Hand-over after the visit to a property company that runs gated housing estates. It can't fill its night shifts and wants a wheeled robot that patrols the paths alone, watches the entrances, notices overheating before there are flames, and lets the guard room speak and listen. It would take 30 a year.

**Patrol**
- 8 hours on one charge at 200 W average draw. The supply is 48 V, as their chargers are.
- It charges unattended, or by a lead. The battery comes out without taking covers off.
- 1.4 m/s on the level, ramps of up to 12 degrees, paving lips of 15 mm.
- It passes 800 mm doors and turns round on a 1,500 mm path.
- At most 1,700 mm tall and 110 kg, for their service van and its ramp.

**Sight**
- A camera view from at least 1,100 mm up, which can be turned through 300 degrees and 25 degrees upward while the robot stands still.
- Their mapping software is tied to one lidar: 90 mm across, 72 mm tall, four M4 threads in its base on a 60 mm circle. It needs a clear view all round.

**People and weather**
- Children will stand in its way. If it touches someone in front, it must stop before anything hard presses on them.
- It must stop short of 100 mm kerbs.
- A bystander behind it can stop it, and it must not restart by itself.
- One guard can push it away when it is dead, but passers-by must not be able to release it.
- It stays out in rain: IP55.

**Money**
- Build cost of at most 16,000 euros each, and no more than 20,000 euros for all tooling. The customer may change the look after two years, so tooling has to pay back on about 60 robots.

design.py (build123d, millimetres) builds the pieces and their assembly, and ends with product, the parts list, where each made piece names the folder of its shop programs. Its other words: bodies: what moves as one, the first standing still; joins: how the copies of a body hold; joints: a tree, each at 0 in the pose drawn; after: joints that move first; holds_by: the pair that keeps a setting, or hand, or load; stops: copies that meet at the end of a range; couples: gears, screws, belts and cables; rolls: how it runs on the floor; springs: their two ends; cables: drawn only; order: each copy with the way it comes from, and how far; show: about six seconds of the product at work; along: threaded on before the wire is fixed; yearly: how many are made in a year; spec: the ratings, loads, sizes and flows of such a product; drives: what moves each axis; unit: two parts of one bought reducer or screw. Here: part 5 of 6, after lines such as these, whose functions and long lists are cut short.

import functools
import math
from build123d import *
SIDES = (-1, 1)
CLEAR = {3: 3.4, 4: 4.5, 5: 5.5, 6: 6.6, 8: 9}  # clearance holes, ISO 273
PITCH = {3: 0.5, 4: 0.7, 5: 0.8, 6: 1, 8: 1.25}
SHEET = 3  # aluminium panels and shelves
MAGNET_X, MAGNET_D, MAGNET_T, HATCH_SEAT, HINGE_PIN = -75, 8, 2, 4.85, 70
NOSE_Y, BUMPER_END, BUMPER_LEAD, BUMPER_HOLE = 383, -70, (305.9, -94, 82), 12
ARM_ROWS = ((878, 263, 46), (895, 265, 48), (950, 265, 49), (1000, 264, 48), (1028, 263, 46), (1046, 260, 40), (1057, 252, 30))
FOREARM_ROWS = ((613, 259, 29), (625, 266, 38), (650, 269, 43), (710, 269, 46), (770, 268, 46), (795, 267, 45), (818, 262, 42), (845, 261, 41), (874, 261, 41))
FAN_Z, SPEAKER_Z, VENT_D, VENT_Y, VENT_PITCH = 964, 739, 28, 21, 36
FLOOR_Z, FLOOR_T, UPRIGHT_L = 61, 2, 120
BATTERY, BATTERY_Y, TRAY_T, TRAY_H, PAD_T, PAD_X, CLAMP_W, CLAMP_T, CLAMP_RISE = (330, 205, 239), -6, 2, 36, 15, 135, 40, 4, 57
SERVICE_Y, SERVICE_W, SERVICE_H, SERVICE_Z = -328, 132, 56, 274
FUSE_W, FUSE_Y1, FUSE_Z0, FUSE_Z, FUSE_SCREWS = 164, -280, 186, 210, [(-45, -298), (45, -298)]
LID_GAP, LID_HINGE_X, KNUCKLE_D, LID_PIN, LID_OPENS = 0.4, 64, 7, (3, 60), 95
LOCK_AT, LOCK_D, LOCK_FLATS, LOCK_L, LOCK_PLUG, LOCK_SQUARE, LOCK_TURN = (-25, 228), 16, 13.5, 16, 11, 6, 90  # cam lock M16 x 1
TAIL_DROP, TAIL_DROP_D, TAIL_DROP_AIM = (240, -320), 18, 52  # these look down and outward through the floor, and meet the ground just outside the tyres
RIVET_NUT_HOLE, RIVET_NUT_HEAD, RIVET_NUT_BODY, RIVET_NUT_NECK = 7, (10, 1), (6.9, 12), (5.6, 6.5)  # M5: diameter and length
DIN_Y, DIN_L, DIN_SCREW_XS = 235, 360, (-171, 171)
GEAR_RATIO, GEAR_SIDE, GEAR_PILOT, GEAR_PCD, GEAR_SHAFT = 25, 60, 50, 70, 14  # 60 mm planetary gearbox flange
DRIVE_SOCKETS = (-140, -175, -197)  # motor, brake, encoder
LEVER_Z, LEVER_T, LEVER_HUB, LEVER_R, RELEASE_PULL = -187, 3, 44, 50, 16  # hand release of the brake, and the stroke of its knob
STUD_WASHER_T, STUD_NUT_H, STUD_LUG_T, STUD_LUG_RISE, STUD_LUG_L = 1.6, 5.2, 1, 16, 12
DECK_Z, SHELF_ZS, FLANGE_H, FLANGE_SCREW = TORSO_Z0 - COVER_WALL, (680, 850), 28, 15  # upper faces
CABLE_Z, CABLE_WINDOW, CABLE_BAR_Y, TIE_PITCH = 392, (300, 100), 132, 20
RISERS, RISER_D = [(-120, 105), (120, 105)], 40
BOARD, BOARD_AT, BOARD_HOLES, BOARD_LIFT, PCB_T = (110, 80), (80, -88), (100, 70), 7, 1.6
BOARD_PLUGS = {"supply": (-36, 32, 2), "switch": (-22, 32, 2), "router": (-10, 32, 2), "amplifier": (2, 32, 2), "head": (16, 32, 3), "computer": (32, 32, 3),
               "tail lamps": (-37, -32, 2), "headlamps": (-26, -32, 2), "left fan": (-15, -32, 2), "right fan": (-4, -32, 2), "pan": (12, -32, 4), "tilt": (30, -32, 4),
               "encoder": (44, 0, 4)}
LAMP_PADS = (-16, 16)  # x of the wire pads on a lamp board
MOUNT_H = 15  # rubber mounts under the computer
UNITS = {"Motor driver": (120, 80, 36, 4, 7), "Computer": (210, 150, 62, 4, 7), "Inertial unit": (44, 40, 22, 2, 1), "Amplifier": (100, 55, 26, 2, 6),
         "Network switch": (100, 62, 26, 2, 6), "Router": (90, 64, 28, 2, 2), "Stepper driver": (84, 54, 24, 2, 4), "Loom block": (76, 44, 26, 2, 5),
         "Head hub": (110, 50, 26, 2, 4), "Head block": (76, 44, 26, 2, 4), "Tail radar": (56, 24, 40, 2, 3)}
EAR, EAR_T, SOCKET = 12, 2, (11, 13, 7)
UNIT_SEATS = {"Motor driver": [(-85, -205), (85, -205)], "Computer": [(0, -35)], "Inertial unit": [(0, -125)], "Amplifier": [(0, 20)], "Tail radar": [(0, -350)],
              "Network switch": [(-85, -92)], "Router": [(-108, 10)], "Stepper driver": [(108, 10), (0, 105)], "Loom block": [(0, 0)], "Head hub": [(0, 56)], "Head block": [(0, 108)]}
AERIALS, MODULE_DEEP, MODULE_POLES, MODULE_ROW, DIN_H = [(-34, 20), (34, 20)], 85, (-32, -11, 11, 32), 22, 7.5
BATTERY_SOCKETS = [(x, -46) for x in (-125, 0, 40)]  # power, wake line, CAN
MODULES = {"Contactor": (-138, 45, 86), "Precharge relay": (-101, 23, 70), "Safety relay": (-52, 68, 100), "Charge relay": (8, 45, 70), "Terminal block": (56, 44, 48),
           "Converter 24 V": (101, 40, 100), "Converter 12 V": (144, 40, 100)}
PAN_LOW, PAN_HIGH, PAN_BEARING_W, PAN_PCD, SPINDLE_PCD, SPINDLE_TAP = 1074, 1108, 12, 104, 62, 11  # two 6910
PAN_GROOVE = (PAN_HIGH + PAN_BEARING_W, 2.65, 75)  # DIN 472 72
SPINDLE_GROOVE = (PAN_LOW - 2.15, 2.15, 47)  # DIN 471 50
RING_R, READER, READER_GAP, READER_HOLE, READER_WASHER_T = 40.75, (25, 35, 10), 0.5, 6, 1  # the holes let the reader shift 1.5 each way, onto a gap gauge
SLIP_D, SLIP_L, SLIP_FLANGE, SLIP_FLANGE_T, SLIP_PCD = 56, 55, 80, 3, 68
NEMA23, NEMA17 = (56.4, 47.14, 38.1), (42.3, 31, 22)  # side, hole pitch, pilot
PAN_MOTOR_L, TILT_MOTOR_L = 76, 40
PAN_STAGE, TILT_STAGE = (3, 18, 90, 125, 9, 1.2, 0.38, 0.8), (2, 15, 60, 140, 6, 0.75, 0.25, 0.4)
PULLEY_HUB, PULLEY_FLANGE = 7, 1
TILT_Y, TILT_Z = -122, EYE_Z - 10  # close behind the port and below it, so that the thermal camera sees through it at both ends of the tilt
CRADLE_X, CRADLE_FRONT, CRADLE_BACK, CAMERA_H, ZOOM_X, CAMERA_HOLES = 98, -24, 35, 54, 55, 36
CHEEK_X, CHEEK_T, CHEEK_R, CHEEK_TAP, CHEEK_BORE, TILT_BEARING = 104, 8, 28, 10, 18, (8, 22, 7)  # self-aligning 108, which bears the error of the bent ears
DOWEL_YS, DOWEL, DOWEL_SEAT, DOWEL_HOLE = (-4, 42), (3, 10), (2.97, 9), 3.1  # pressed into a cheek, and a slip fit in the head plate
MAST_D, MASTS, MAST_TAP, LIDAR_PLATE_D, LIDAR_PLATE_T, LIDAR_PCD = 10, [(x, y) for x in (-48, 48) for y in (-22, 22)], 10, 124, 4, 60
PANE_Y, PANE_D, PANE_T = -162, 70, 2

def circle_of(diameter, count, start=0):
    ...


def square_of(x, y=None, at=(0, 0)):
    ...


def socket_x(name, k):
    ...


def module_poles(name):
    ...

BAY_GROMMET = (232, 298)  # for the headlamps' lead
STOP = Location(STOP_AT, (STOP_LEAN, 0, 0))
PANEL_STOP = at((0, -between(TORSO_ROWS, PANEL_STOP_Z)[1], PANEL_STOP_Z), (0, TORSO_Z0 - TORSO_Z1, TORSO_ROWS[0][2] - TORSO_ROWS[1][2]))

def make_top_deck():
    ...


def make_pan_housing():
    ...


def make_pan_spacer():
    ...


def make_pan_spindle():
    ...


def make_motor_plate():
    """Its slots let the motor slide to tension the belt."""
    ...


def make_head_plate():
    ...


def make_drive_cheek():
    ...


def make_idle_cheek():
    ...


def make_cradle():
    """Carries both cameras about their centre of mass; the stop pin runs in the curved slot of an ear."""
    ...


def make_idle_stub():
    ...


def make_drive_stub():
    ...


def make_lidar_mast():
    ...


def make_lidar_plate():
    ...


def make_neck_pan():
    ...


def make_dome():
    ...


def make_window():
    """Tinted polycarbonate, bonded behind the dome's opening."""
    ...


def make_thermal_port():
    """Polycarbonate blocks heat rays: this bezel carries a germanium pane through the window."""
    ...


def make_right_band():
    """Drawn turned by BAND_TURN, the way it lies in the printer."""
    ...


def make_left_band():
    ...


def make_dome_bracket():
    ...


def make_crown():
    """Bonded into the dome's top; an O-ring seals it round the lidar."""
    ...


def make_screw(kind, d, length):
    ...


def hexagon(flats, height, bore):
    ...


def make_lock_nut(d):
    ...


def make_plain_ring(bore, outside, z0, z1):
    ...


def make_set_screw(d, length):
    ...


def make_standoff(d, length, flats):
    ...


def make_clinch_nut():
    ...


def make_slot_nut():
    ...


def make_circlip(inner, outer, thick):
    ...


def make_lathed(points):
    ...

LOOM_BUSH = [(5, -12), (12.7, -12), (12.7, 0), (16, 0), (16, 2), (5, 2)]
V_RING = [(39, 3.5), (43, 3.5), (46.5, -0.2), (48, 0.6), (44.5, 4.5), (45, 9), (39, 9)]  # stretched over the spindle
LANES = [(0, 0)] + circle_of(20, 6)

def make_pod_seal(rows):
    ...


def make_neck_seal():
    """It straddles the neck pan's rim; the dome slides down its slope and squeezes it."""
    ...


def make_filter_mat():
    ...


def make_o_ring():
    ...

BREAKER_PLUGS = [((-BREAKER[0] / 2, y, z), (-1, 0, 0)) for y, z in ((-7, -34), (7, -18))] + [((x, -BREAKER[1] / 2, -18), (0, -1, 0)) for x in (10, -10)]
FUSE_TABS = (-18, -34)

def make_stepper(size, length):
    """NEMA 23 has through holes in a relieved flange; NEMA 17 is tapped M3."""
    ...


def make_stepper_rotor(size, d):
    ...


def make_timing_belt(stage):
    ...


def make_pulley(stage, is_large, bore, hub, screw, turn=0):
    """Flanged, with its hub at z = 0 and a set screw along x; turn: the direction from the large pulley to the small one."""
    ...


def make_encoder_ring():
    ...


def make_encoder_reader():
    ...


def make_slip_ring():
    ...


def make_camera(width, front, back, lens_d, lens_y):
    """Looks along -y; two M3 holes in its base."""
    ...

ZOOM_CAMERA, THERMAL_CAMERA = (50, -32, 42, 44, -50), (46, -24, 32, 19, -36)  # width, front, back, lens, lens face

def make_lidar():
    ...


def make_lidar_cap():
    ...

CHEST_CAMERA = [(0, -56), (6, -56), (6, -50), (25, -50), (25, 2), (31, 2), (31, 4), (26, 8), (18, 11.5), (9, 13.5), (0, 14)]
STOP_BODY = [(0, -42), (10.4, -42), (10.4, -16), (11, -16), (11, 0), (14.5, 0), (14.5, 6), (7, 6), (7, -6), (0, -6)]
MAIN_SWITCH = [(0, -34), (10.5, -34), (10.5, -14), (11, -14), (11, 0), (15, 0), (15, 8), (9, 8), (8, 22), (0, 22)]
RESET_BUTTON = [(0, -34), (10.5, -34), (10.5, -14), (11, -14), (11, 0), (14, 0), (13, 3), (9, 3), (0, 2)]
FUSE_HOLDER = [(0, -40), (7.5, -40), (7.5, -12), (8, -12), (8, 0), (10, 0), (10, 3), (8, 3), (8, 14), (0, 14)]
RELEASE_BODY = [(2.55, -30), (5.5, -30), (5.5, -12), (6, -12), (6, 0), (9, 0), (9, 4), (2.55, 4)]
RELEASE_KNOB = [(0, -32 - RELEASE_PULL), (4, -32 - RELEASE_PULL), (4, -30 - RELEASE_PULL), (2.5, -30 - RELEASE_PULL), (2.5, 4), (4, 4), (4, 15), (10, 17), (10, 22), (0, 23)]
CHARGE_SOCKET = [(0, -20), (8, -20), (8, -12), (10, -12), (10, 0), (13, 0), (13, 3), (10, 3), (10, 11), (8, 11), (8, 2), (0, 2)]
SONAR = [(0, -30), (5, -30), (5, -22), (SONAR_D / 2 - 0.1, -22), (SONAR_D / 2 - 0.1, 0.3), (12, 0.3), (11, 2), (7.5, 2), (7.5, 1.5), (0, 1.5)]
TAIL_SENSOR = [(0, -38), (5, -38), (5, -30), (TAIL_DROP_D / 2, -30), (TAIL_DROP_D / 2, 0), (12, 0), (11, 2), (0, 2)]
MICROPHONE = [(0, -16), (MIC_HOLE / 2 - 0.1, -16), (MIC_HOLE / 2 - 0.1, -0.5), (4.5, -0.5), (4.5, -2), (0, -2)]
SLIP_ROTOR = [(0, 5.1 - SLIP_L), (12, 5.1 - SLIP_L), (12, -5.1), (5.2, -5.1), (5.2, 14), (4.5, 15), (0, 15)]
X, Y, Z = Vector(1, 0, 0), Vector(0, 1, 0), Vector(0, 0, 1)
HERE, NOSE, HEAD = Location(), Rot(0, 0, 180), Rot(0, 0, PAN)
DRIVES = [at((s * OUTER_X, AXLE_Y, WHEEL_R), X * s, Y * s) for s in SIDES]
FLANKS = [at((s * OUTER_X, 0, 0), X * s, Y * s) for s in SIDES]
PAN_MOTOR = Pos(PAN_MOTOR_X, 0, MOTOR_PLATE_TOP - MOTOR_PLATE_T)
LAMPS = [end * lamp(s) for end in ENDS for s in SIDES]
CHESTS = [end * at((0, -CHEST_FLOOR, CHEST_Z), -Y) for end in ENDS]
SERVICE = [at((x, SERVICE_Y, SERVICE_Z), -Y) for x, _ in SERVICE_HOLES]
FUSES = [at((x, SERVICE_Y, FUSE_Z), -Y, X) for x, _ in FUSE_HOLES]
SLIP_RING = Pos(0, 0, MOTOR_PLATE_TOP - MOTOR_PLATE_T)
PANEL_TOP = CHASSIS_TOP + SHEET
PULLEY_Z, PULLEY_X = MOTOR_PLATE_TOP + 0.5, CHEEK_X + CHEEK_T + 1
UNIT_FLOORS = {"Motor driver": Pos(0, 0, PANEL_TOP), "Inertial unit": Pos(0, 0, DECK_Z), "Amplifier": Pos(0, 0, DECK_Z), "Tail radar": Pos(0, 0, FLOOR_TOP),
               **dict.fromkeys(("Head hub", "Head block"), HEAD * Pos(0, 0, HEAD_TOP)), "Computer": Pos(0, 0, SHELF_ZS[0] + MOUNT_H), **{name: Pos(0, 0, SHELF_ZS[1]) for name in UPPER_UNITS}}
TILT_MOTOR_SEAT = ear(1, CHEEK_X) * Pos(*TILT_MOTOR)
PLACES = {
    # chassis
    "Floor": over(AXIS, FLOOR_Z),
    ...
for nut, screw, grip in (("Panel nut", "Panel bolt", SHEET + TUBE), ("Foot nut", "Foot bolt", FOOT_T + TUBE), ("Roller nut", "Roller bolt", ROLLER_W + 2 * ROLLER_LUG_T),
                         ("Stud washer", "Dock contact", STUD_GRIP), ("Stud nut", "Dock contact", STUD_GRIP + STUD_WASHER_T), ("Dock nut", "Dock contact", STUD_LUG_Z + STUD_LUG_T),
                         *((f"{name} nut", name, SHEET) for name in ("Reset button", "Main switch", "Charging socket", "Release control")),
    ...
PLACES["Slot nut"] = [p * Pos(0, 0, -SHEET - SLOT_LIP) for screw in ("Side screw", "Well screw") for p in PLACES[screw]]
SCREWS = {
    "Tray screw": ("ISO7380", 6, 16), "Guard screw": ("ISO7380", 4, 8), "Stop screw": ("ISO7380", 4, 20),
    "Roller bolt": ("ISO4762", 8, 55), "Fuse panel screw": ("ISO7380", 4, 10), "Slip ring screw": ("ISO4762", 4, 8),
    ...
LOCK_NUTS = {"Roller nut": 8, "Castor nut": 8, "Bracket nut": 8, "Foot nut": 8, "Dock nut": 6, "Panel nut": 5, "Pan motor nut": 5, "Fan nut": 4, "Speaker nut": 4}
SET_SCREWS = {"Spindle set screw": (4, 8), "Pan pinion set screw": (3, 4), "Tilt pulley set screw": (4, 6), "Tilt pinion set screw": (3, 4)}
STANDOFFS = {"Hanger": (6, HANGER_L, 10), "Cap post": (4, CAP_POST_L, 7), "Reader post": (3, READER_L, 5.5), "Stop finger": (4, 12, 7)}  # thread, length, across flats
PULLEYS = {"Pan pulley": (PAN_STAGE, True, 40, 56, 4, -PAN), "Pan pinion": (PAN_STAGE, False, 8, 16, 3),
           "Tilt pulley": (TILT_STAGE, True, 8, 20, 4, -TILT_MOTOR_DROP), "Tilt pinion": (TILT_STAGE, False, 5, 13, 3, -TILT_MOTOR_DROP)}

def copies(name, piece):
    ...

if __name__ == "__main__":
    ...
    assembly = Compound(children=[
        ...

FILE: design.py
        *copies("Arm seal", make_pod_seal(ARM_ROWS)),  # Arm seal
        *copies("Forearm seal", make_pod_seal(FOREARM_ROWS)),  # Forearm seal
        *copies("Pod screw", make_screw(*SCREWS["Pod screw"])),  # Pod screw
        *copies("Filter mat", make_filter_mat()),  # Filter mat
        *copies("Top deck", make_top_deck()),  # Top deck
        *copies("Top screw", make_screw(*SCREWS["Top screw"])),  # Top screw
        *copies("Pan housing", make_pan_housing()),  # Pan housing
        *copies("Pan spacer", make_pan_spacer()),  # Pan spacer
        *copies("Pan housing screw", make_screw(*SCREWS["Pan housing screw"])),  # Pan housing screw
        *copies("Pan bearing inner", make_plain_ring(50, 58, 0, PAN_BEARING_W)),  # Pan bearing inner
        *copies("Pan bearing outer", make_plain_ring(58.6, 72, 0, PAN_BEARING_W)),  # Pan bearing outer
        *copies("Pan bore circlip", make_circlip(62.4, PAN_GROOVE[2], 2.5)),  # Pan bore circlip
        *copies("Pan shaft circlip", make_circlip(SPINDLE_GROOVE[2], 57.2, 2)),  # Pan shaft circlip
        *copies("V-ring", make_lathed(V_RING)),  # V-ring
        *copies("Encoder ring", make_encoder_ring()),  # Encoder ring
        *copies("Encoder reader", make_encoder_reader()),  # Encoder reader
        *copies("Spindle set screw", make_set_screw(*SET_SCREWS["Spindle set screw"])),  # Spindle set screw
        *copies("Reader post", make_standoff(*STANDOFFS["Reader post"])),  # Reader post
        *copies("Reader screw", make_screw(*SCREWS["Reader screw"])),  # Reader screw
        *copies("Reader post screw", make_screw(*SCREWS["Reader post screw"])),  # Reader post screw
        *copies("Reader washer", make_plain_ring(3.2, 12, 0, READER_WASHER_T)),  # Reader washer
        *copies("Slip ring", make_slip_ring()),  # Slip ring
        *copies("Slip ring rotor", make_lathed(SLIP_ROTOR)),  # Slip ring rotor
        *copies("Slip ring screw", make_screw(*SCREWS["Slip ring screw"])),  # Slip ring screw
        *copies("Pan pulley", make_pulley(*PULLEYS["Pan pulley"])),  # Pan pulley
        *copies("Pan pinion", make_pulley(*PULLEYS["Pan pinion"])),  # Pan pinion
        *copies("Pan pinion set screw", make_set_screw(*SET_SCREWS["Pan pinion set screw"])),  # Pan pinion set screw
        *copies("Pan belt", make_timing_belt(PAN_STAGE)),  # Pan belt
        *copies("Motor plate", make_motor_plate()),  # Motor plate
        *copies("Pan motor", make_stepper(NEMA23, PAN_MOTOR_L)),  # Pan motor
        *copies("Pan rotor", make_stepper_rotor(NEMA23, 8)),  # Pan rotor
        *copies("Pan motor screw", make_screw(*SCREWS["Pan motor screw"])),  # Pan motor screw
        *copies("Hanger", make_standoff(*STANDOFFS["Hanger"])),  # Hanger
        *copies("Hanger screw", make_screw(*SCREWS["Hanger screw"])),  # Hanger screw
        *copies("Cap post", make_standoff(*STANDOFFS["Cap post"])),  # Cap post
        *copies("Cap post screw", make_screw(*SCREWS["Cap post screw"])),  # Cap post screw
        *copies("Cap screw", make_screw(*SCREWS["Cap screw"])),  # Cap screw
        *copies("Pan stop", make_plain_ring(CLEAR[4], 15, 0, 10)),  # Pan stop
        *copies("Stop screw", make_screw(*SCREWS["Stop screw"])),  # Stop screw
        *copies("Pan spindle", make_pan_spindle()),  # Pan spindle
        *copies("Neck pan", make_neck_pan()),  # Neck pan
        *copies("Neck seal", make_neck_seal()),  # Neck seal
        *copies("Dome", make_dome()),  # Dome
        *copies("Window", make_window()),  # Window
        *copies("Thermal port", make_thermal_port()),  # Thermal port
        *copies("Crown", make_crown()),  # Crown
        *copies("Left band", make_left_band()),  # Left band
        *copies("Right band", make_right_band()),  # Right band
        *copies("Head plate", make_head_plate()),  # Head plate
        *copies("Spindle screw", make_screw(*SCREWS["Spindle screw"])),  # Spindle screw
        *copies("Loom bush", make_lathed(LOOM_BUSH)),  # Loom bush
        *copies("Breather", make_plain_ring(0, 19, 0, 0.4)),  # Breather
        *copies("Stop finger", make_standoff(*STANDOFFS["Stop finger"])),  # Stop finger
        *copies("Finger screw", make_screw(*SCREWS["Finger screw"])),  # Finger screw
        *copies("Neck screw", make_screw(*SCREWS["Neck screw"])),  # Neck screw
        *copies("Head plate screw", make_screw(*SCREWS["Head plate screw"])),  # Head plate screw
        *copies("Hub unit screw", make_screw(*SCREWS["Hub unit screw"])),  # Hub unit screw
        *copies("Dome bracket", make_dome_bracket()),  # Dome bracket
        *copies("Bracket insert", make_plain_ring(4, 5, -8, 0)),  # Bracket insert
        *copies("Dome screw", make_screw(*SCREWS["Dome screw"])),  # Dome screw
        *copies("Germanium pane", make_plain_ring(0, PANE_D, 0, PANE_T)),  # Germanium pane
        *copies("Lidar mast", make_lidar_mast()),  # Lidar mast
        *copies("Lidar plate", make_lidar_plate()),  # Lidar plate
        *copies("Mast screw", make_screw(*SCREWS["Mast screw"])),  # Mast screw
        *copies("Lidar", make_lidar()),  # Lidar
        *copies("Lidar cap", make_lidar_cap()),  # Lidar cap
        *copies("Lidar screw", make_screw(*SCREWS["Lidar screw"])),  # Lidar screw
        *copies("Lidar seal", make_o_ring()),  # Lidar seal
        *copies("Idle cheek", make_idle_cheek()),  # Idle cheek
        *copies("Drive cheek", make_drive_cheek()),  # Drive cheek
        *copies("Cheek dowel", make_plain_ring(0, DOWEL[0], 0, DOWEL[1])),  # Cheek dowel
        *copies("Tilt spacer", make_plain_ring(8.1, 12, 0, PULLEY_X - CHEEK_X - TILT_BEARING[2])),  # Tilt spacer
        *copies("Tilt bearing inner", make_plain_ring(TILT_BEARING[0], 12.5, 0, TILT_BEARING[2])),  # Tilt bearing inner
        *copies("Tilt bearing outer", make_plain_ring(13.1, TILT_BEARING[1], 0, TILT_BEARING[2])),  # Tilt bearing outer
        *copies("Idle stub", make_idle_stub()),  # Idle stub
        *copies("Drive stub", make_drive_stub()),  # Drive stub
        *copies("Stub screw", make_screw(*SCREWS["Stub screw"])),  # Stub screw
        *copies("Cradle", make_cradle()),  # Cradle
        *copies("Thermal camera", make_camera(*THERMAL_CAMERA)),  # Thermal camera
        *copies("Zoom camera", make_camera(*ZOOM_CAMERA)),  # Zoom camera
        *copies("Camera screw", make_screw(*SCREWS["Camera screw"])),  # Camera screw
        *copies("Tilt stop pin", make_plain_ring(0, 4, 0, 16)),  # Tilt stop pin
        *copies("Home sensor", make_plain_ring(0, 8, 0, 30)),  # Home sensor
        *copies("Home sensor nut", hexagon(13, 4, 8)),  # Home sensor nut
        *copies("Tilt motor", make_stepper(NEMA17, TILT_MOTOR_L)),  # Tilt motor
        *copies("Tilt rotor", make_stepper_rotor(NEMA17, 5)),  # Tilt rotor
        *copies("Tilt motor screw", make_screw(*SCREWS["Tilt motor screw"])),  # Tilt motor screw
        *copies("Tilt pulley", make_pulley(*PULLEYS["Tilt pulley"])),  # Tilt pulley
        *copies("Tilt pulley set screw", make_set_screw(*SET_SCREWS["Tilt pulley set screw"])),  # Tilt pulley set screw
        *copies("Tilt pinion", make_pulley(*PULLEYS["Tilt pinion"])),  # Tilt pinion
        *copies("Tilt pinion set screw", make_set_screw(*SET_SCREWS["Tilt pinion set screw"])),  # Tilt pinion set screw
        *copies("Tilt belt", make_timing_belt(TILT_STAGE)),  # Tilt belt
        *copies("Panel nut", make_lock_nut(LOCK_NUTS["Panel nut"])),  # Panel nut
        *copies("Foot nut", make_lock_nut(LOCK_NUTS["Foot nut"])),  # Foot nut
        *copies("Dock nut", make_lock_nut(LOCK_NUTS["Dock nut"])),  # Dock nut
        *copies("Fan nut", make_lock_nut(LOCK_NUTS["Fan nut"])),  # Fan nut
        *copies("Speaker nut", make_lock_nut(LOCK_NUTS["Speaker nut"])),  # Speaker nut
        *copies("Pan motor nut", make_lock_nut(LOCK_NUTS["Pan motor nut"])),  # Pan motor nut
        *copies("Driver clinch nut", make_clinch_nut()),  # Driver clinch nut
        *copies("Rail clinch nut", make_clinch_nut()),  # Rail clinch nut
        *copies("Belt clinch nut", make_clinch_nut()),  # Belt clinch nut
        *copies("Deck clinch nut", make_clinch_nut()),  # Deck clinch nut
        *copies("Shelf clinch nut", make_clinch_nut()),  # Shelf clinch nut
        *copies("Pod clinch nut", make_clinch_nut()),  # Pod clinch nut
        *copies("Hub clinch nut", make_clinch_nut()),  # Hub clinch nut
        *copies("Fuse clinch nut", make_clinch_nut()),  # Fuse clinch nut
        *copies("Flange clinch nut", make_clinch_nut()),  # Flange clinch nut
        *copies("Box clinch nut", make_clinch_nut()),  # Box clinch nut
        *copies("Radar clinch nut", make_clinch_nut()),  # Radar clinch nut
        *copies("Slot nut", make_slot_nut()),  # Slot nut
    ])


# ================================================================ the list of pieces
STEEL, C45, SHEET_AL, BAR_AL = "mild steel S235", "steel C45", "aluminium 5052-H32", "aluminium 6061-T6"
WHITE, ORANGE, GREY, BLACK, FRAME = "white paint", "#f0601c paint", "#b4b7ba paint", "black paint", "#26282b paint"
# Material, finish, names.
MADE = [
    (STEEL, FRAME, "Floor", "Lower rail", "Upper rail", "Cross tube", "Upright", "Large sleeve", "Small sleeve", "Pivot lug", "Roller lug", "Tray boss", "Battery tray", "Castor beam", "Beam boss"),
    (STEEL, FRAME, "Pillar", "Outrigger", "Bumper bar", "Bumper stay"),
    (STEEL, "zinc steel", "Battery clamp", "Foot bar"),
    (C45, "zinc steel", "Pivot pin", "Wheel hub"),
    (C45, "blackened steel", "Wheel shaft"),
    ("stainless steel 304", "stainless steel", "Idle stub", "Drive stub"),
    ("spring steel", "zinc steel", "Beam spring"),
    ("foam", "black rubber", "Battery pad", "Fan collar"),
    ("brass C360", "nickel", "Dock contact"),
    (SHEET_AL, "aluminium", "Driver panel", "Fuse panel", "Power panel", "Cable shelf", "Mid deck", "Computer shelf", "Upper shelf", "Side plate", "Head plate", "Cradle", "Lidar plate"),
    (BAR_AL, "aluminium", "Drive bracket", "Bearing housing", "Top deck", "Motor plate", "Pan housing", "Pan spacer", "Pan spindle", "Idle cheek", "Drive cheek", "Lidar mast"),
    ("aluminium 6063-T6", "aluminium", "Post"),
    ("ABS", WHITE, "Rear shell", "Front shell", "Torso panel", "Dome"),
    ("ABS", ORANGE, "Waist belt", "Torso cap"),
    ("ABS", "black plastic", "Neck pan", "Wheel guard"),
    ("PC", "#0b0c0e plastic", "Window"),
    ("PA12", WHITE, "Hatch", "Hatch frame"),
    ("PA12", ORANGE, "Crown"),
    ("PA12", GREY, "Arm pod", "Forearm pod", "Right band", "Left band"),
    ("PA12", "#2b2d30 paint", "Diffuser"),
    ("PA12", "black plastic", "Right skirt", "Left skirt", "Shell lug", "Right lamp housing", "Left lamp housing", "Dock block", "Low well", "Middle well", "High well", "Thermal port", "Dome bracket"),
    ("PA12", "black plastic", "Tail clip", "Switch box", "Switch lid"),
    ("PETG", "#4a0f16 plastic", "Right tail lens", "Left tail lens"),
    ("PETG", "clear", "Right head lens", "Left head lens"),
    ("FR4", "green", "Interface board", "Tail lamp board", "Headlamp board"),
]


def thread(d, start, end, male=False, pitch=None):
    """start, end: points, or heights on the piece's axis."""
    ends = [list(p) if isinstance(p, tuple) else [0, 0, p] for p in (start, end)]
    return {"male": male, "d": d, "pitch": pitch or PITCH[d], "from": ends[0], "to": ends[1]}


def taps(d, points, z0, z1):
    return [thread(d, (x, y, z0), (x, y, z1)) for x, y in points]


def bought(name, grams, finish="black plastic", threads=(), **more):
    return {"bought": name, "grams": grams, "finish": finish, **({"threads": list(threads)} if threads else {}), **more}


def rubber(name, grams, threads=(), compound="NBR"):
    return bought(name, grams, "black rubber", threads, material=f"rubber {compound}")


def foam(name, grams):
    return bought(name, grams, "black rubber", material="foam")


def circlip(name, grams, finish="blackened steel"):
    return bought(name, grams, finish, material="spring steel", flexible=True)


def pulley(name, kind, grams):
    stage, is_large, bore, hub, screw = PULLEYS[name][:5]
    tap = thread(screw, (bore / 2, 0, PULLEY_HUB / 2), (hub / 2, 0, PULLEY_HUB / 2))
    return bought(f"timing pulley {kind}, {stage[2 if is_large else 1]} teeth, bore {bore}", grams, "aluminium", [tap], material="aluminium")


GEARMOTOR = f"brushless servo motor 48 V 250 W 3000 rpm with planetary gearbox {GEAR_RATIO}:1, spring brake 24 V 1.3 Nm with hand release, and 1024-line encoder"
WHEEL, CASTOR = "wheel 250 x 52, solid rubber tyre on alloy rim, 150 kg", "swivel castor, top plate 100 x 85, 125 x 37 rubber, 100 kg"
PAN_STEPPER, TILT_STEPPER = "closed-loop stepper motor NEMA 23 x 76, 24 V 3 A, 1.2 Nm", "stepper motor NEMA 17 x 40, 24 V 1.5 A, 0.4 Nm"
E_STOP, CHEST = "emergency stop button 22 mm, two NC contacts 24 V 3 A, twist release, IP65", "fisheye network camera 12 V 3 W, IP66"
LIDAR, PAN_ENCODER = "16-line lidar 12 V 8 W, IP67", "magnetic ring encoder 5 V, absolute, 14 bit, bore 40"
ROLLER, RELEASE = "polyurethane roller 40 x 32 on a steel sleeve, 100 kg", "twist-lock pull control, 16 stroke, with interlock contact 60 V 2 A"
SLIP, CAM_LOCK = "slip ring, gigabit Ethernet and eight ways of 24 V 5 A", "cam lock 16 x 16, quarter turn, 2 keys, keyed alike"
CAMERA_TAPS = taps(3, [(0, s * CAMERA_HOLES / 2) for s in SIDES], -CAMERA_H / 2, 6 - CAMERA_H / 2)
BOUGHT = {
    **{name: {"bought": f"TAPPING {d}x{length}" if kind == "TAPPING" else f"{kind} M{d}x{length}", "finish": "zinc steel"} for name, (kind, d, length) in SCREWS.items()},
    **{name: {"bought": f"ISO10511 M{d}"} for name, d in LOCK_NUTS.items()},
    **{name: {"bought": f"ISO4026 M{d}x{length}"} for name, (d, length) in SET_SCREWS.items()},
    **{name: {"bought": "CLINCH M4"} for name in PLACES if "clinch nut" in name},
    **{name: bought(f"hexagon standoff M{d} x {length}, female both ends", round(0.0055 * flats**2 * length), "zinc steel", [thread(d, 0, length)], material="steel")
       for name, (d, length, flats) in STANDOFFS.items()},
    **{f"Wheel bearing {side}": {"bought": "BEARING 6204"} for side in ("inner", "outer")},
    **{f"Tilt bearing {side}": bought("self-aligning ball bearing 108, 8 x 22 x 7", grams, "steel", material="steel") for side, grams in (("inner", 4), ("outer", 10))},
    **{f"Pan bearing {side}": bought("deep groove ball bearing 6910-2RS, 50 x 72 x 12", grams, "steel", material="steel") for side, grams in (("inner", 50), ("outer", 80))},
    **{name: {"bought": size} for name, size in (("Lid pin", f"ISO2338 {LID_PIN[0]}x{LID_PIN[1]}"), ("Bracket insert", "INSERT M4x8"), ("Hatch pin", f"ISO2338 4x{HINGE_PIN}"), ("Tilt stop pin", "ISO2338 4x16"),
                                                 ("Hatch magnet", f"MAGNET {MAGNET_D}x{MAGNET_T}"), ("Lidar seal", "ORING 90x3"), ("Board standoff", "STANDOFF M3x10"),
                                                 ("Cheek dowel", f"ISO2338 {DOWEL[0]}x{DOWEL[1]}"), ("Stud washer", "ISO7089 M6"))},
    "Slot nut": bought("slot nut M5 for slot 8, with spring ball", 9, "zinc steel", [thread(5, 1.2, -6.4)], material="steel"),
    "Rivet nut": bought("blind rivet nut M5, flat head, sheet 0.5-3, steel", 1.96, "zinc steel", [thread(5, -RIVET_NUT_NECK[1], -RIVET_NUT_BODY[1])], material="zinc steel"),
    "Shell screw": bought("tamper-proof button head screw M5 x 20, pin hexagon, A2", 3.5, "stainless steel", [thread(5, 0, -SCREWS["Shell screw"][2], True)], material="stainless steel"),
    "Shell washer": bought("wide washer ISO 7093 M5, A2", 1.5, "stainless steel", material="stainless steel"),
    "Lock barrel": bought(CAM_LOCK, 12, "nickel", [thread(LOCK_D, 0, -LOCK_L, True, 1)], material="zinc die-cast"),
    "Lock plug": bought(CAM_LOCK, 10, "nickel", [thread(4, -18, -11.5)], material="zinc die-cast"),
    "Lock cam": bought("straight cam 30 for a cam lock", 6, "zinc steel", material="steel"),
    "Lock nut": bought("panel nut M16 x 1, 2.5 thick", 2, "nickel", [thread(LOCK_D, 0, 2.5, pitch=1)], material="brass"),
    "Hub key": bought("parallel key DIN 6885 A 6 x 6 x 20", 5, "steel", material="steel"),
    "Hub washer": bought("shaft end washer 8.4 x 30 x 5, hardened", 25, "zinc steel", material="steel"),
    "Reader washer": bought("wide washer 3.2 x 12 x 1", 1, "zinc steel", material="steel"),
    "Tilt spacer": bought("spacer ring 8 x 12 x 2", 1, "steel", material="steel"),
    "Stud nut": bought("brass hexagon nut M6, DIN 934", 3, "brass", [thread(6, 0, STUD_NUT_H)], material="brass"),
    "Ring terminal": bought("angled ring terminal M6 for 6 mm2, tinned", 4, "nickel", material="copper"),
    "Pivot circlip": circlip("external circlip DIN 471 16, zinc flake", 1, "zinc steel"),
    "Wheel circlip": circlip("internal circlip DIN 472 47", 7),
    "Pan bore circlip": circlip("internal circlip DIN 472 72", 18),
    "Pan shaft circlip": circlip("external circlip DIN 471 50", 10),
    "Beam bush": bought("flanged bush, composite, 16 x 18 x 12", 6, "bronze", material="bronze"),
    "Beam buffer": rubber("rubber buffer 20 x 20, M6 female both ends", 16, [thread(6, 0, 8), thread(6, 20, 12)], "NR"),
    "Computer mount": rubber("rubber buffer 15 x 15, M4 female both ends", 7, [thread(4, 0, 6), thread(4, MOUNT_H, MOUNT_H - 6)], "NR"),
    "Pan stop": rubber("rubber bush 15 x 10, bonded on a steel sleeve 8 x 4.5", 5, compound="NR"),
    "Wheel seal": rubber("shaft seal 30 x 47 x 7", 12),
    "V-ring": rubber("V-ring seal VA-80", 12),
    "Grommet": rubber("split sealing grommet for a 40 hole, seven cables of 4 to 5", 17, compound="EPDM"),
    "Tube plug": bought("ribbed end plug for 30 x 30 x 2 tube", 5, material="HDPE"),
    **dict.fromkeys(("Bay grommet", "Lamp grommet"), rubber("split membrane grommet for a 12 hole", 1, compound="EPDM")),
    "Loom bush": rubber("split cable bush for a 25 bore, 10 cable", 8, compound="EPDM"),
    **dict.fromkeys(("Left base seal", "Right base seal"), foam("EPDM foam tape 4 x 2, self-adhesive", 1)),
    "Waist seal": rubber("EPDM lip profile 8 x 10, self-adhesive", 38, compound="EPDM"),
    "Bar pad": rubber("EPDM strip 15 x 3, self-adhesive", 48, compound="EPDM"),
    "Side seal": foam("EPDM sponge T-profile 14 x 4.5, self-adhesive", 6),
    "Belt seal": rubber("EPDM lip profile 9 x 10, self-adhesive", 38, compound="EPDM"),
    "Cap seal": rubber("EPDM lip profile 7 x 13, self-adhesive", 34, compound="EPDM"),
    "Neck seal": foam("EPDM sponge edge seal for a 3 mm rim", 30),
    **dict.fromkeys(("Arm seal", "Forearm seal"), foam("EPDM foam tape 5 x 4, self-adhesive", 2)),
    "Breather": bought("self-adhesive membrane vent 19 mm, IP67", 1, "white plastic"),
    "Bay seal": foam("EPDM foam tape 10 x 6, self-adhesive", 8),
    "Filter mat": foam("filter mat, open-cell foam 10 thick", 2),
    "Castor plate": bought(CASTOR, 304, "zinc steel", material="steel"),
    "Castor fork": bought(CASTOR, 430, "zinc steel", material="steel"),
    "Castor wheel": bought(CASTOR, 376, "#3a3a3c rubber"),
    "Tail roller": bought(ROLLER, 44),
    "Roller sleeve": bought(ROLLER, 15, "zinc steel", material="steel"),
    "Gearbox": bought(GEARMOTOR, 780, "aluminium", taps(5, circle_of(GEAR_PCD, 4, 45), 0, -12), material="steel"),
    "Gearbox output": bought(GEARMOTOR, 320, "steel", material="steel"),
    "Drive motor": bought(GEARMOTOR, 950, BLACK),
    "Drive rotor": bought(GEARMOTOR, 380, "steel", material="steel"),
    "Drive brake": bought(GEARMOTOR, 360, "zinc steel"),
    "Brake lever": bought(GEARMOTOR, 25, "zinc steel", material="steel"),
    "Drive encoder": bought(GEARMOTOR, 60),
    "Rim": bought(WHEEL, 800, "#3a3c40 paint", material="aluminium"),
    "Tyre": bought(WHEEL, 1100, "black rubber"),
    "Battery": bought("LiFePO4 battery 48 V 46 Ah with BMS protection, thermistor and 40 A fuse, IP65", 22300, "#20364f paint"),
    "DIN rail": bought("mounting rail EN 60715, 35 x 7.5 x 360", 116, "zinc steel", material="steel"),
    "Breaker": bought("panel DC circuit breaker 32 A 60 V, two poles, toggle", 240, threads=[thread(12, -SHEET, 8, True, 1)]),
    **{name: bought(f"panel fuse holder 6.3 x 32 with fuse {amps} A 125 V DC", 18, threads=[thread(16, 0, -12, True, 1)]) for name, amps in (("Converter fuse", 10), ("Charge fuse", 25))},
    "Fuse nut": bought("panel nut M16 x 1", 3, "nickel", [thread(16, 0, 3, pitch=1)], material="brass"),
    **dict.fromkeys(("Breaker nut", "Release control nut"), bought("panel nut M12 x 1", 2, "nickel", [thread(12, 0, 3, pitch=1)], material="brass")),
    "Release control": bought(RELEASE, 25, "nickel", [thread(12, 0, -12, True, 1)]),
    "Release knob": bought(RELEASE, 15, "yellow plastic"),
    "Reset button": bought("piezo button 22 mm, 24 V 0.2 A", 20, "#2a5caa paint", [thread(22, 0, -14, True, 1)]),
    "Contactor": bought("DC contactor 40 A 60 V, coil 24 V, with mirror contact", 380, "dark grey plastic"),
    "Precharge relay": bought("precharge relay 60 V 2 A with 47 ohm resistor, coil 24 V", 70, "dark grey plastic"),
    "Charge relay": bought("solid-state charge relay 25 A 60 V, two inputs with an ideal diode each, pilot input", 190, "light grey plastic"),
    "Safety relay": bought("configurable two-channel safety relay 24 V with safe direction and speed for two encoders, ten inputs and two of 4 to 20 mA, "
                           "forward and reverse enables, monitored reset, delayed contacts of 8 A, CAN", 355, "yellow plastic"),
    "Terminal block": bought("distribution terminal block 60 V 40 A with an electronic fuse 24 V 7 A and a fuse terminal 12 V 1 A", 130, "grey plastic"),
    "Converter 24 V": bought("DC converter 48 V to 24 V 10 A", 520, "aluminium"),
    "Converter 12 V": bought("DC converter 48 V to 12 V 10 A", 480, "aluminium"),
    "Motor driver": bought("brushless servo driver 48 V, 10 A rated, 20 A peak, CAN, safe torque off, forward and reverse enables, encoder output, braking chopper, brake output", 380, BLACK),
    "Computer": bought("industrial computer 12 V 45 W, passively cooled", 2300, "#3c4046 paint"),
    "Inertial unit": bought("inertial measuring unit 5 V 0.5 W, USB", 55, "#c96a1b paint"),
    "Amplifier": bought("audio amplifier 12 V, 2 x 10 W, with microphone inputs", 140, BLACK),
    "Network switch": bought("gigabit network switch 12 V 4 W, two ports with 12 V feed", 220, "#2f4660 paint"),
    "Router": bought("4G and Wi-Fi router 12 V 6 W", 200, BLACK, taps(6, AERIALS, UNITS["Router"][2], UNITS["Router"][2] - 9)),
    "Aerial": bought("stub aerial, 4G and Wi-Fi", 18, threads=[thread(6, 0, -7, True)]),
    "Stepper driver": bought("stepper driver 24 V 4 A, step and direction", 150, BLACK),
    **dict.fromkeys(("Loom block", "Head block"), bought("connector block for the head loom, 24 V 6 A", 80, "grey plastic")),
    "Head hub": bought("sensor hub with network switch 12 V 3 W", 160, BLACK),
    "Main switch": bought("key switch 22 mm, 60 V 2 A", 45, threads=[thread(22, 0, -14, True, 1)]),
    **dict.fromkeys(("Main switch nut", "Reset button nut"), bought("panel nut M22 x 1", 7, "nickel", [thread(22, 0, 4, pitch=1)], material="brass")),
    "Charging socket": bought("circular socket 20 mm, 2 poles and pilot, 60 V 25 A", 30, "nickel", [thread(20, 0, -12, True, 1)]),
    "Charging socket nut": bought("panel nut M20 x 1", 5, "nickel", [thread(20, 0, 3, pitch=1)], material="brass"),
    "Stop button": bought(E_STOP, 35, threads=[thread(22, 0, -16, True, 1)]),
    "Stop button head": bought(E_STOP, 12, "#d8202c plastic"),
    "Stop button nut": bought("ring nut M22 x 1", 4, threads=[thread(22, 0, 6, pitch=1)]),
    "Panel plug": rubber("blanking plug for a 22 hole in 3 mm sheet", 4, compound="EPDM"),
    "Sonar": bought("ultrasonic sensor 12 V 0.3 W, CAN, IP67", 20),
    "Drop sensor": bought("measuring laser distance sensor 24 V 0.5 W, 2 m, 500 readings a second, 4 to 20 mA, step output, angled head, IP67", 25),
    "Tail drop sensor": bought("laser distance switch M18, 24 V 0.5 W, 0.3 m, angled head, IP67", 22, threads=[thread(TAIL_DROP_D, 0, -30, True, 1)]),
    "Tail sensor nut": bought("panel nut M18 x 1", 6, "nickel", [thread(TAIL_DROP_D, 0, 4, pitch=1)], material="brass"),
    "Tail radar": bought("radar obstacle sensor 60 GHz, 24 V 2 W, 1 m, 160 degrees, two-channel output with two cascade inputs, IP67", 70),
    "Bumper": foam("foam safety bumper 40 x 80, cut to shape, self-adhesive, 24 V, 8.2 kohm", 440),
    "Microphone": bought("electret microphone 5 V in a sealed 12 mm housing", 5),
    "Fan": bought("fan 80 x 25, 12 V 2 W", 85),
    "Speaker": bought("loudspeaker 78 mm, 8 ohm 10 W, waterproof", 190),
    "Chest camera": bought(CHEST, 140, "#0b0c0e plastic"),
    "Chest camera bezel": bought(CHEST, 40, "#55585c paint", [thread(56, 0, -14, True, 1)], material="aluminium"),
    "Chest camera nut": bought("ring nut M56 x 1", 18, "aluminium", [thread(56, 0, 6, pitch=1)], material="aluminium"),
    "Encoder ring": bought(PAN_ENCODER, 130, "steel", [thread(4, (20, 0, 14), (28, 0, 14))], material="aluminium"),
    "Encoder reader": bought("read head 5 V 0.5 W for the magnetic ring encoder, gap 0.2 to 0.8", 15),
    "Slip ring": bought(SLIP, 170, BLACK),
    "Slip ring rotor": bought(SLIP, 40, "aluminium"),
    "Pan motor": bought(PAN_STEPPER, 850, BLACK),
    "Pan rotor": bought(PAN_STEPPER, 250, "steel", material="steel"),
    "Tilt motor": bought(TILT_STEPPER, 210, BLACK, taps(3, square_of(NEMA17[1]), 0, -6)),
    "Tilt rotor": bought(TILT_STEPPER, 70, "steel", material="steel"),
    "Pan pulley": pulley("Pan pulley", "HTD 3M", 170),
    "Pan pinion": pulley("Pan pinion", "HTD 3M", 8),
    "Tilt pulley": pulley("Tilt pulley", "GT2", 30),
    "Tilt pinion": pulley("Tilt pinion", "GT2", 4),
    "Pan belt": rubber("timing belt HTD 375-3M-9", 9, compound="CR"),
    "Tilt belt": rubber("timing belt 280-GT2-6", 3, compound="CR"),
    "Thermal camera": bought("thermal camera 384 x 288, 13 mm f/1 lens, 20 x 15 degrees, 12 V 2 W", 150, BLACK, CAMERA_TAPS),
    "Zoom camera": bought("zoom camera 20x, 12 V 5 W", 260, BLACK, CAMERA_TAPS),
    "Germanium pane": bought(f"germanium window {PANE_D} x {PANE_T}, carbon coated", 41, "#17181c plastic", material="glass"),
    "Home sensor": bought("inductive sensor M8, 2 mm on all metals, NPN, 12 V 0.2 W", 12, "nickel", [thread(8, 0, 30, True, 1)]),
    "Home sensor nut": {"bought": "ISO4035 M8x1"},
    "Lidar": bought(LIDAR, 620, "#0b0c0e plastic", taps(4, circle_of(LIDAR_PCD, 4), 0, 9)),
    "Lidar cap": bought(LIDAR, 110, "aluminium"),
}
PIECES = {name: {"folder": name.lower().replace("tail lens", "lens").replace("head lens", "lens").replace(" ", "_"), "material": material, "finish": finish}
          for material, finish, *names in MADE for name in names} | BOUGHT


def some(name, *numbers):
    return [f"{name}-{k}" for k in numbers]


def every(*names):
    return [f"{name}-{k + 1}" for name in names for k in range(len(PLACES[name]))]


def half(k, *names):
    """The copies on the left (0) or on the right (1)."""
    return [copy for name in names for n in [len(PLACES[name]) // 2] for copy in every(name)[k * n:(k + 1) * n]]


def joined(how, pieces, hosts):
    """Shares out the pieces evenly among the hosts, in their order."""
    count = max(len(pieces), len(hosts))
    return [[pieces[k * len(pieces) // count], hosts[k * len(hosts) // count], how] for k in range(count)]


def xyz(vector):
    return [round(v, 4) + 0.0 for v in Vector(vector)]


def axis_of(place):
    return xyz(Plane(place).z_dir)


def hinge(name, on, moves, place, **more):
    return {"name": name, "type": "hinge", "on": on, "moves": moves, "at": xyz(place.position), "axis": axis_of(place), **more}


def put(pieces, way=Z, travel=60):
    return [{"put": pieces, "from": xyz(way), "travel": travel}]


def lead_in(pieces, *moves):
    return [{"put": pieces, "path": [xyz(move) for move in moves]}]


def fit(*names, travel=None):
    """Each copy comes in along its own axis. Numbers after a name choose some of its copies."""
    steps = []
    for entry in names:
        name, *numbers = entry if isinstance(entry, tuple) else (entry,)
        ways = {}
        for k in numbers or range(1, len(PLACES[name]) + 1):
            ways.setdefault(tuple(axis_of(PLACES[name][k - 1])), []).append(f"{name}-{k}")
        steps += [step for way, pieces in ways.items() for step in put(pieces, way, travel or (SCREWS[name][2] + 5 if name in SCREWS else 20))]
    return steps


def stack(*pieces, way=Z, travel=60):
    return [step for piece in pieces for step in put([piece], way, travel)]


def group(name, first, steps, way=Z, travel=200, path=None):
    """Built on the bench round its first piece, then brought in."""
    return [{"group": name, "steps": [{"put": first}] + steps}, {"put": ["@" + name], **({"path": path} if path else {"from": xyz(way), "travel": travel})}]


def numbers(copies_):
    return tuple(int(copy.rsplit("-", 1)[1]) for copy in copies_)


def on_side(k, name):
    return (name, *numbers(half(k, name)))


HANDS = ("left", "right")

# ================================================================ wiring
LEADS = {"48 V": "#e2661a rubber", "24 V": "#b02020 rubber", "12 V": "black rubber", "data": "#2a5caa rubber", "signal": "grey rubber"}


def bends(d, corners):
    """(point, direction) along straight runs; each corner is rounded to suit a cable of that diameter."""
    points = [Vector(p) for p in corners]
    ways = [(b - a).normalized() for a, b in zip(points, points[1:])]
    stations, radius = [(points[0], ways[0])], 3.6 * d + 1
    for corner, before, after in zip(points[1:], ways, ways[1:]):
        turn = math.radians(before.get_angle(after))
        if turn > 0.02:
            reach, inward = radius * math.tan(turn / 2), (after - before).normalized() * radius * (1 / math.cos(turn / 2) - 1)
            stations += [(corner - before * reach, before), (corner + inward, (before + after).normalized()), (corner + after * reach, after)]
    return stations + [(points[-1], ways[-1])]


def stretch(body, stations, frame=HERE):
    plane = Plane(frame)
    return [[body, [round(v, 2) for v in plane.from_local_coords(p)], xyz(plane.from_local_coords(way) - plane.origin)] for p, way in stations]


def cable(d, kind, *corners, body="chassis", frame=HERE):
    return {"d": d, "finish": LEADS[kind], "through": stretch(body, bends(d, corners), frame)}


def level(point, z):
    return Vector(*tuple(point)[:2], z)


def hop(start, z, end, *via):
    """Straight up or down from start, across at that height, and straight into end."""
    return [start, *(level(p, z) for p in (start, *via, end)), end]


def climb(start, z0, lane, z1, end):
    """From one floor to another, through a grommet."""
    return hop(start, z0, level(lane, z1))[:-1] + hop(level(lane, z0), z1, end)[1:]


def socket(name, k, copy=0, y=0):
    seat = UNIT_SEATS[name][copy]
    return Vector(seat[0] + socket_x(name, k), seat[1] + y, UNIT_FLOORS[name].position.Z + UNITS[name][2] + SOCKET[2])


def pole(name, k, y=0, x=0):
    return Vector(module_poles(name)[k]) + Vector(MODULES[name][0] + x, DIN_Y + y, PANEL_TOP + DIN_H + MODULES[name][2] + SOCKET[2])


def cell(k):
    return Vector(BATTERY_SOCKETS[k]) + Vector(0, BATTERY_Y, FLOOR_Z + BATTERY[2] + SOCKET[2])


def pad(name):
    return Vector(*BOARD_PLUGS[name][:2], SHELF_ZS[1] + BOARD_LIFT + PCB_T) + Vector(BOARD_AT)


def lane(side, k):
    """Seven cables lie side by side in a grommet."""
    return Vector(RISERS[side]) + Vector(LANES[k])


def out_of(place, point, length, way=-Z):
    """A point of a placed piece, and one so far from it."""
    return [(place * Pos(Vector(point) + way * run)).position for run in (0, length)]


def breaker_plug(k, length=0):
    point, way = map(Vector, BREAKER_PLUGS[k])
    return out_of(FUSES[0], point + way * SOCKET[2], length, way)


def fuse_tab(name, k):
    return (PLACES[name][0] * Pos(0, -FUSE_HOLDER[1][0], FUSE_TABS[k])).position


def shelved(d, kind, start, x, *end):
    """From the tail up onto the cable shelf, along it at x, and on through the corners of end; a lone end is a socket below."""
    z = CABLE_Z + d / 2
    last = [level(end[0], z), end[0]] if len(end) == 1 else end
    return cable(d, kind, *start, level(start[-1], z), (x, -CABLE_BAR_Y, z), (x, CABLE_BAR_Y, z), *last)


def release_wire(k):
    """From the knob's stem to the eye of a brake lever."""
    start, end = (FUSES[1] * Pos(0, 0, RELEASE_KNOB[0][1])).position, (DRIVES[k] * Pos(0, LEVER_R, LEVER_Z + LEVER_T / 2)).position
    way = (end - start).normalized()
    return {"d": 1.5, "finish": "stainless steel", "through": stretch("release knob", [(start, way)]) + stretch(f"{HANDS[k]} lever", [(end, way)])}


def driver(k, n, y=0):
    """Sockets are counted from the outside."""
    return socket("Motor driver", 6 - n if k else n, k, y)


def drive_leads(k):
    leads = []
    for n, (d, kind, rise, z) in enumerate(((6, "48 V", GEAR_SIDE / 2, 330), (4, "24 V", 27, 318), (5, "data", 21, 324))):
        start, end = (DRIVES[k] * Pos(0, rise + SOCKET[2], DRIVE_SOCKETS[n])).position, driver(k, n + 3)
        leads.append(cable(d, kind, start, level(start, 182), (end.X, -128, 232), (end.X, -128, z), level(end, z), end))
    return leads


def lamp_pad(k, n):
    """A headlamp's lead runs straight until it is through its housing."""
    return out_of(LAMPS[k], (LAMP_PADS[n], 0, -PCB_T), 17 if k < 2 else 41)


def lamp_leads():
    """The supply reaches one lamp of a pair, and goes on from there to the other."""
    tail, nose, z = lamp_pad(0, 0), lamp_pad(2, 0), CABLE_Z + 2
    return [cable(4, "12 V", *tail, level(tail[1], 340), (-162, -230, z), (-162, 20, z), level(lane(0, 0), 440), *hop(lane(0, 0), 968, pad("tail lamps"))[1:]),
            cable(4, "12 V", *nose, level(nose[1], 190), level(BAY_GROMMET, 215), *hop(BAY_GROMMET, 335, pole("Terminal block", 3), (60, 298))[1:]),
            cable(4, "12 V", *climb(pole("Terminal block", 4), 446, lane(0, 2), 941, pad("headlamps"))),
            *(cable(4, "12 V", *lamp_pad(k, 1), *lamp_pad(k + 1, 0)[::-1]) for k in (0, 2))]


def sonar_plug(k, side):
    return out_of(PLACES["Sonar"][k], (side * 2.5, 0, SONAR[0][1]), 20)


def drop_lead(k):
    start = out_of(PLACES["Drop sensor"][k], (0, 0, SONAR[0][1]), 33)
    return cable(4, "signal", *start, *hop(start[1], 392, pole("Safety relay", 11 - 4 * k, 3))[1:])


def tail_drop_lead(k):
    return cable(4, "signal", *hop((PLACES["Tail drop sensor"][k] * Pos(0, 0, TAIL_SENSOR[0][1])).position, 127, socket("Tail radar", 2 * k)))

def camera_lead(x, back, k, swing):
    """Hangs in a loop, which pays out as the cradle tilts."""
    plug_at, end = Vector(x, TILT_Y + back + SOCKET[2], TILT_Z), socket("Head hub", k)
    fixed = bends(4, [(x + swing, 30, TILT_Z - 30), (end.X, end.Y, TILT_Z - 30), end])
    loop = [(plug_at, Y), (plug_at + Vector(math.copysign(6, swing), 14.5, 0), Vector(math.copysign(0.707, swing), 0.707, 0))]
    return {"d": 4, "finish": LEADS["data"], "through": stretch("cameras", loop, HEAD) + stretch("head", fixed, HEAD)}


def head_lead(d, kind, *corners):
    return cable(d, kind, *corners, body="head", frame=HEAD)


def head_loom():
    """It ends on each side of the slip ring, so that nothing twists; the lower loom bush turns the ring's rotor."""
    below, above = ((SLIP_RING * Pos(0, 0, z)).position for z in (-SLIP_L, SLIP_ROTOR[-1][1]))
    return [cable(10, "12 V", socket("Loom block", 2), below), head_lead(10, "12 V", *hop(above, 1232, socket("Head block", 1), (0, 56)))]


def fan_lead(k):
    start, end = out_of(FLANKS[k], (0, FAN_Z, -23), 22), pad(f"{HANDS[k]} fan")
    return cable(3, "12 V", *start, *hop(start[1], 894, end, (SIDES[k] * 150, -148), (end.X, -148))[1:])


def speaker_lead(k):
    start = out_of(FLANKS[k], (0, SPEAKER_Z, -34), 24)
    way = lane(k, 6 if k else 4)
    return cable(4, "signal", *start, level(way, SPEAKER_Z), *hop(way, 548, socket("Amplifier", 5 * k), (way.X, 60))[1:])


def microphone_lead(k):
    start = out_of(PLACES["Microphone"][k], (0, 0, MICROPHONE[0][1]), 18)
    return cable(4, "signal", *start, *hop(start[1], 566, socket("Amplifier", 1 + 3 * k))[1:])


def chest_lead(k):
    start = out_of(CHESTS[k], (0, 0, CHEST_CAMERA[0][1]), 24)
    return cable(5, "data", *start, *hop(start[1], 950 + 8 * k, socket("Network switch", 5 - k))[1:])


def dock_lead(k):
    """Lies in a loop, which pays out as the front shell slides off."""
    start = out_of(PLACES["Ring terminal"][k], (0, STUD_LUG_RISE, -STUD_LUG_L), 26)
    return cable(6, "48 V", *start, *hop(start[1] - X * SIDES[k] * 70, 366, pole("Charge relay", 7 - 4 * k)))


STOP_PLUG = out_of(STOP, (0, 0, STOP_BODY[0][1]), 25)
HIGH_STOP_PLUG = out_of(PANEL_STOP, (0, 0, STOP_BODY[0][1]), 25)
RESET_PLUG, SWITCH_PLUG = out_of(SERVICE[0], (0, 0, RESET_BUTTON[0][1]), 20), out_of(SERVICE[1], (0, 0, MAIN_SWITCH[0][1]), 167)
CHARGE_PLUG, PILOT_PLUG = (out_of(SERVICE[2], (0, y, CHARGE_SOCKET[0][1]), 36) for y in (-2.5, 5.5))
INTERLOCK = [Vector(0, SERVICE_Y + 26, z) for z in (FUSE_Z - RELEASE_BODY[1][0], SERVICE_Z + MAIN_SWITCH[1][0])]
BUMPER_PLUG = out_of(NOSE, BUMPER_LEAD, 22, -X)
PAN_PLUG = [out_of(PAN_MOTOR, (x, NEMA23[0] / 2 + SOCKET[2], 10 - PAN_MOTOR_L), 45, Y) for x in (-2.5, 2.5)]
READER_PLUG = out_of(PLACES["Encoder reader"][0], (-RING_R - READER_GAP - READER[0], 0, READER[2] / 2), 32, -X)
TILT_PLUG = (HEAD.inverse() * TILT_MOTOR_SEAT * Pos(0, NEMA17[0] / 2 + SOCKET[2], 10 - TILT_MOTOR_L)).position
HOME_PLUG = out_of(HEAD.inverse() * PLACES["Home sensor"][0], (0, 0, 30), 16, Z)

# 48 V, 32 A: battery (BMS, thermistor, fuse) > breaker in the locked switch box > contactor > two motor drivers, 20 A peak each.
#   The key switch wakes the battery through the brake release's contact, so that nothing runs while the brakes are held open by hand.
#   The precharge relay fills the drivers' capacitors through 47 ohm (1.2 A) before the contactor closes.
#   Each driver reaches its motor, its 24 V brake and its encoder by three cables; both hang on the computer's first CAN line, with the BMS.
#   The drivers ramp at 1.5 m/s2, and the robot is held to 1.4 m/s; it takes paving lips at 0.6 m/s.
#   For each degree of slope that the inertial unit reads, the computer takes 0.2 m/s2 off the ramp, down to 0.5, and lowers the speeds with it so that no stop grows longer.
#   Slopes from 6 degrees on are taken nose uphill, up and down, which keeps the weight on the driven wheels.
# 48 V, 8 A: breaker > 10 A fuse in the switch box > terminal block > the two converters.
# 48 V, 20 A charge: dock contacts or charging socket > charge relay > 25 A fuse in the switch box > breaker > battery.
#   Each input has its own ideal diode, so that neither the battery nor the other input makes it live.
#   The socket's pilot has a lead of its own to the charge relay, which passes it on to the safety relay: a plug in the socket stops the drives.
# 24 V, 10 A: converter > 7 A electronic fuse > safety relay > coils (0.3 A), brake supply (0.8 A) and the stepper drivers for pan (3 A) and tilt (1.5 A).
#   Either stop button and the pilot trip the safety relay. The drivers stop on their ramp; at rest, or after 1 s, the contactor
#   (first channel) and safe torque off (second channel) cut the wheels, the steppers lose their supply, and the brakes close.
#   After the stop button only the reset button starts it again, and only if the contactor's mirror contact has closed.
#   Bumper and front drop sensors take away the forward enable only; tail radar and tail drop sensors the reverse enable only. The robot stops on its ramp,
#   the contactor stays closed, and it may move the other way at 0.1 m/s. The enable comes back by itself once the input has cleared.
#   A signal lead to each driver carries both enables out and the encoder back.
#   A wheel that still runs the barred way after the ramp, or runs too fast, trips the relay as the stop button does.
#   A front drop sensor measures: 685 on the level, 810 over the crest of a 1:12 ramp, 900 over a 100 kerb. A slope moves the range by a few mm a reading, an edge at once.
#   It signals on no echo, or on a jump of 65 (a step of 30) to over 750, until the range is back under 750.
#   Its lead also carries the range, which the relay sends on to the computer by CAN.
#   The tail radar looks through the diffuser, and signals at anything within 200 behind the tail. The tail drop sensors are looped through it, and signal at a step of 50.
# 12 V, 10 A: converter > computer (4 A), interface board (5 A) and a 1 A fuse in the terminal block > sonars (on the second CAN line, with the safety relay's status).
#   The sonars slow the robot to 0.25 m/s near anything, from which it stops in 31 of the bumper's 40 mm of stroke.
#   The board feeds network switch, router, amplifier and head, switches the lamps and fans, reads the pan encoder and gives step and direction.
#   The switch feeds both chest cameras by their network cables; the inertial unit, the amplifier's input and the board (by a USB serial lead) hang on the computer.
#   Both fans draw air in through the arm pods' filters; it leaves through the forearm pods.
# Head loom: 12 V, network, the tilt motor's phases and the home signal > loom block > slip ring > spindle > head block.
#   The head block leads straight to tilt motor and home sensor, and through the head hub to lidar and both cameras.
# 48 V leads by diameter: 10 is 2 x 6 mm2, 9 is 2 x 4 mm2 and 7 is 2 x 1.5 mm2; the dock's two are single cores of 6 mm2. A fuse cuts the plus core only.
# Signal leads by diameter: 3 is 2 x 0.25 mm2, 4 is 5 x 0.25 mm2 and 5 is 8 x 0.25 mm2.
# Every plug latches. With its four screws out, a base shell slides 120 on the slack of its leads; these are unplugged through the gap at the waist,
# the front shell's at the rail's modules and the rear shell's at its lamp and its button.
# The battery's three leads stand in tall arches, which pay out until its plugs are 70 mm below the floor.
CABLES = [
    cable(10, "48 V", *hop(cell(0), 378, (cell(0).X, -127, breaker_plug(0)[0].Z)), *breaker_plug(0, 42.5)[::-1]),
    shelved(10, "48 V", breaker_plug(1, 42.5), -127, pole("Contactor", 4)),
    shelved(9, "48 V", [driver(0, 0)], -149, pole("Contactor", 0)),
    shelved(9, "48 V", [driver(1, 0)], 149, (149, 182, 412), *hop((-90, 182), 412, pole("Contactor", 5))[1:]),
    *drive_leads(0), *drive_leads(1), release_wire(0), release_wire(1),
    cable(4, "48 V", *hop(pole("Contactor", 3), 366, pole("Precharge relay", 3))),
    cable(7, "48 V", *hop(breaker_plug(2)[0], 155, fuse_tab("Converter fuse", 0))),
    shelved(7, "48 V", hop(fuse_tab("Converter fuse", 1), 150, (146, -294))[:-1], 45, pole("Terminal block", 0)),
    cable(7, "48 V", *hop(pole("Terminal block", 1), 388, pole("Converter 24 V", 1))),
    cable(7, "48 V", *hop(pole("Terminal block", 7), 388, pole("Converter 12 V", 2))),
    cable(4, "signal", *SWITCH_PLUG, *hop(SWITCH_PLUG[1], 382, cell(1), (-70, -90))[1:]),
    cable(3, "signal", *climb(INTERLOCK[0], 186, (98, INTERLOCK[0].Y), 305, INTERLOCK[1])),
    shelved(9, "48 V", CHARGE_PLUG, -3, pole("Charge relay", 0)),
    shelved(3, "signal", PILOT_PLUG, 8, *hop((8, 205), CABLE_Z + 1.5, pole("Charge relay", 1))[1:]),
    dock_lead(0), dock_lead(1),
    shelved(9, "48 V", hop(fuse_tab("Charge fuse", 1), 165, (130, -294))[:-1], 19, pole("Charge relay", 4)),
    cable(9, "48 V", *hop(breaker_plug(3)[0], 138, fuse_tab("Charge fuse", 0))),
    cable(4, "signal", *hop(pole("Charge relay", 5), 378, pole("Safety relay", 10, -3))),
    shelved(5, "signal", [*STOP_PLUG, *hop((0, -205, STOP_PLUG[1].Z), 455, (-26, -165))[:-1]], -30, pole("Safety relay", 8, x=-3)),
    shelved(4, "signal", RESET_PLUG, -52, pole("Safety relay", 4, x=-3)),
    cable(4, "signal", *BUMPER_PLUG, *hop(BUMPER_PLUG[1], 392, pole("Safety relay", 6), (-175, 246))[1:]),
    drop_lead(0), drop_lead(1), tail_drop_lead(0), tail_drop_lead(1),
    shelved(4, "signal", climb(socket("Tail radar", 1), 135, (112, -284), 350, (-41, -160))[:-1], -41, pole("Safety relay", 4, x=3)),
    cable(5, "24 V", *hop(pole("Converter 24 V", 2), 380, pole("Terminal block", 2, 3))),
    cable(5, "24 V", *hop(pole("Terminal block", 2, -3), 386, pole("Safety relay", 10, 3))),
    cable(5, "24 V", *hop(pole("Safety relay", 1), 381, pole("Contactor", 6))),
    cable(3, "24 V", *hop(pole("Safety relay", 2), 374, pole("Precharge relay", 2))),
    shelved(5, "24 V", [driver(0, 1, 3)], -100, pole("Safety relay", 0, x=-3)),
    shelved(5, "signal", [driver(0, 2)], -88, pole("Safety relay", 0, x=3)),
    shelved(5, "signal", hop(driver(1, 2), 340, (-12, -166))[:-1], -18, pole("Safety relay", 8, x=3)),
    cable(5, "24 V", *hop(driver(0, 1, -3), 322, driver(1, 1), (0, -240))),
    cable(5, "data", *hop(driver(0, 6, -3), 310, driver(1, 6, -3))),
    cable(5, "data", *hop(driver(1, 6, 3), 382, cell(2), (155, -105))),
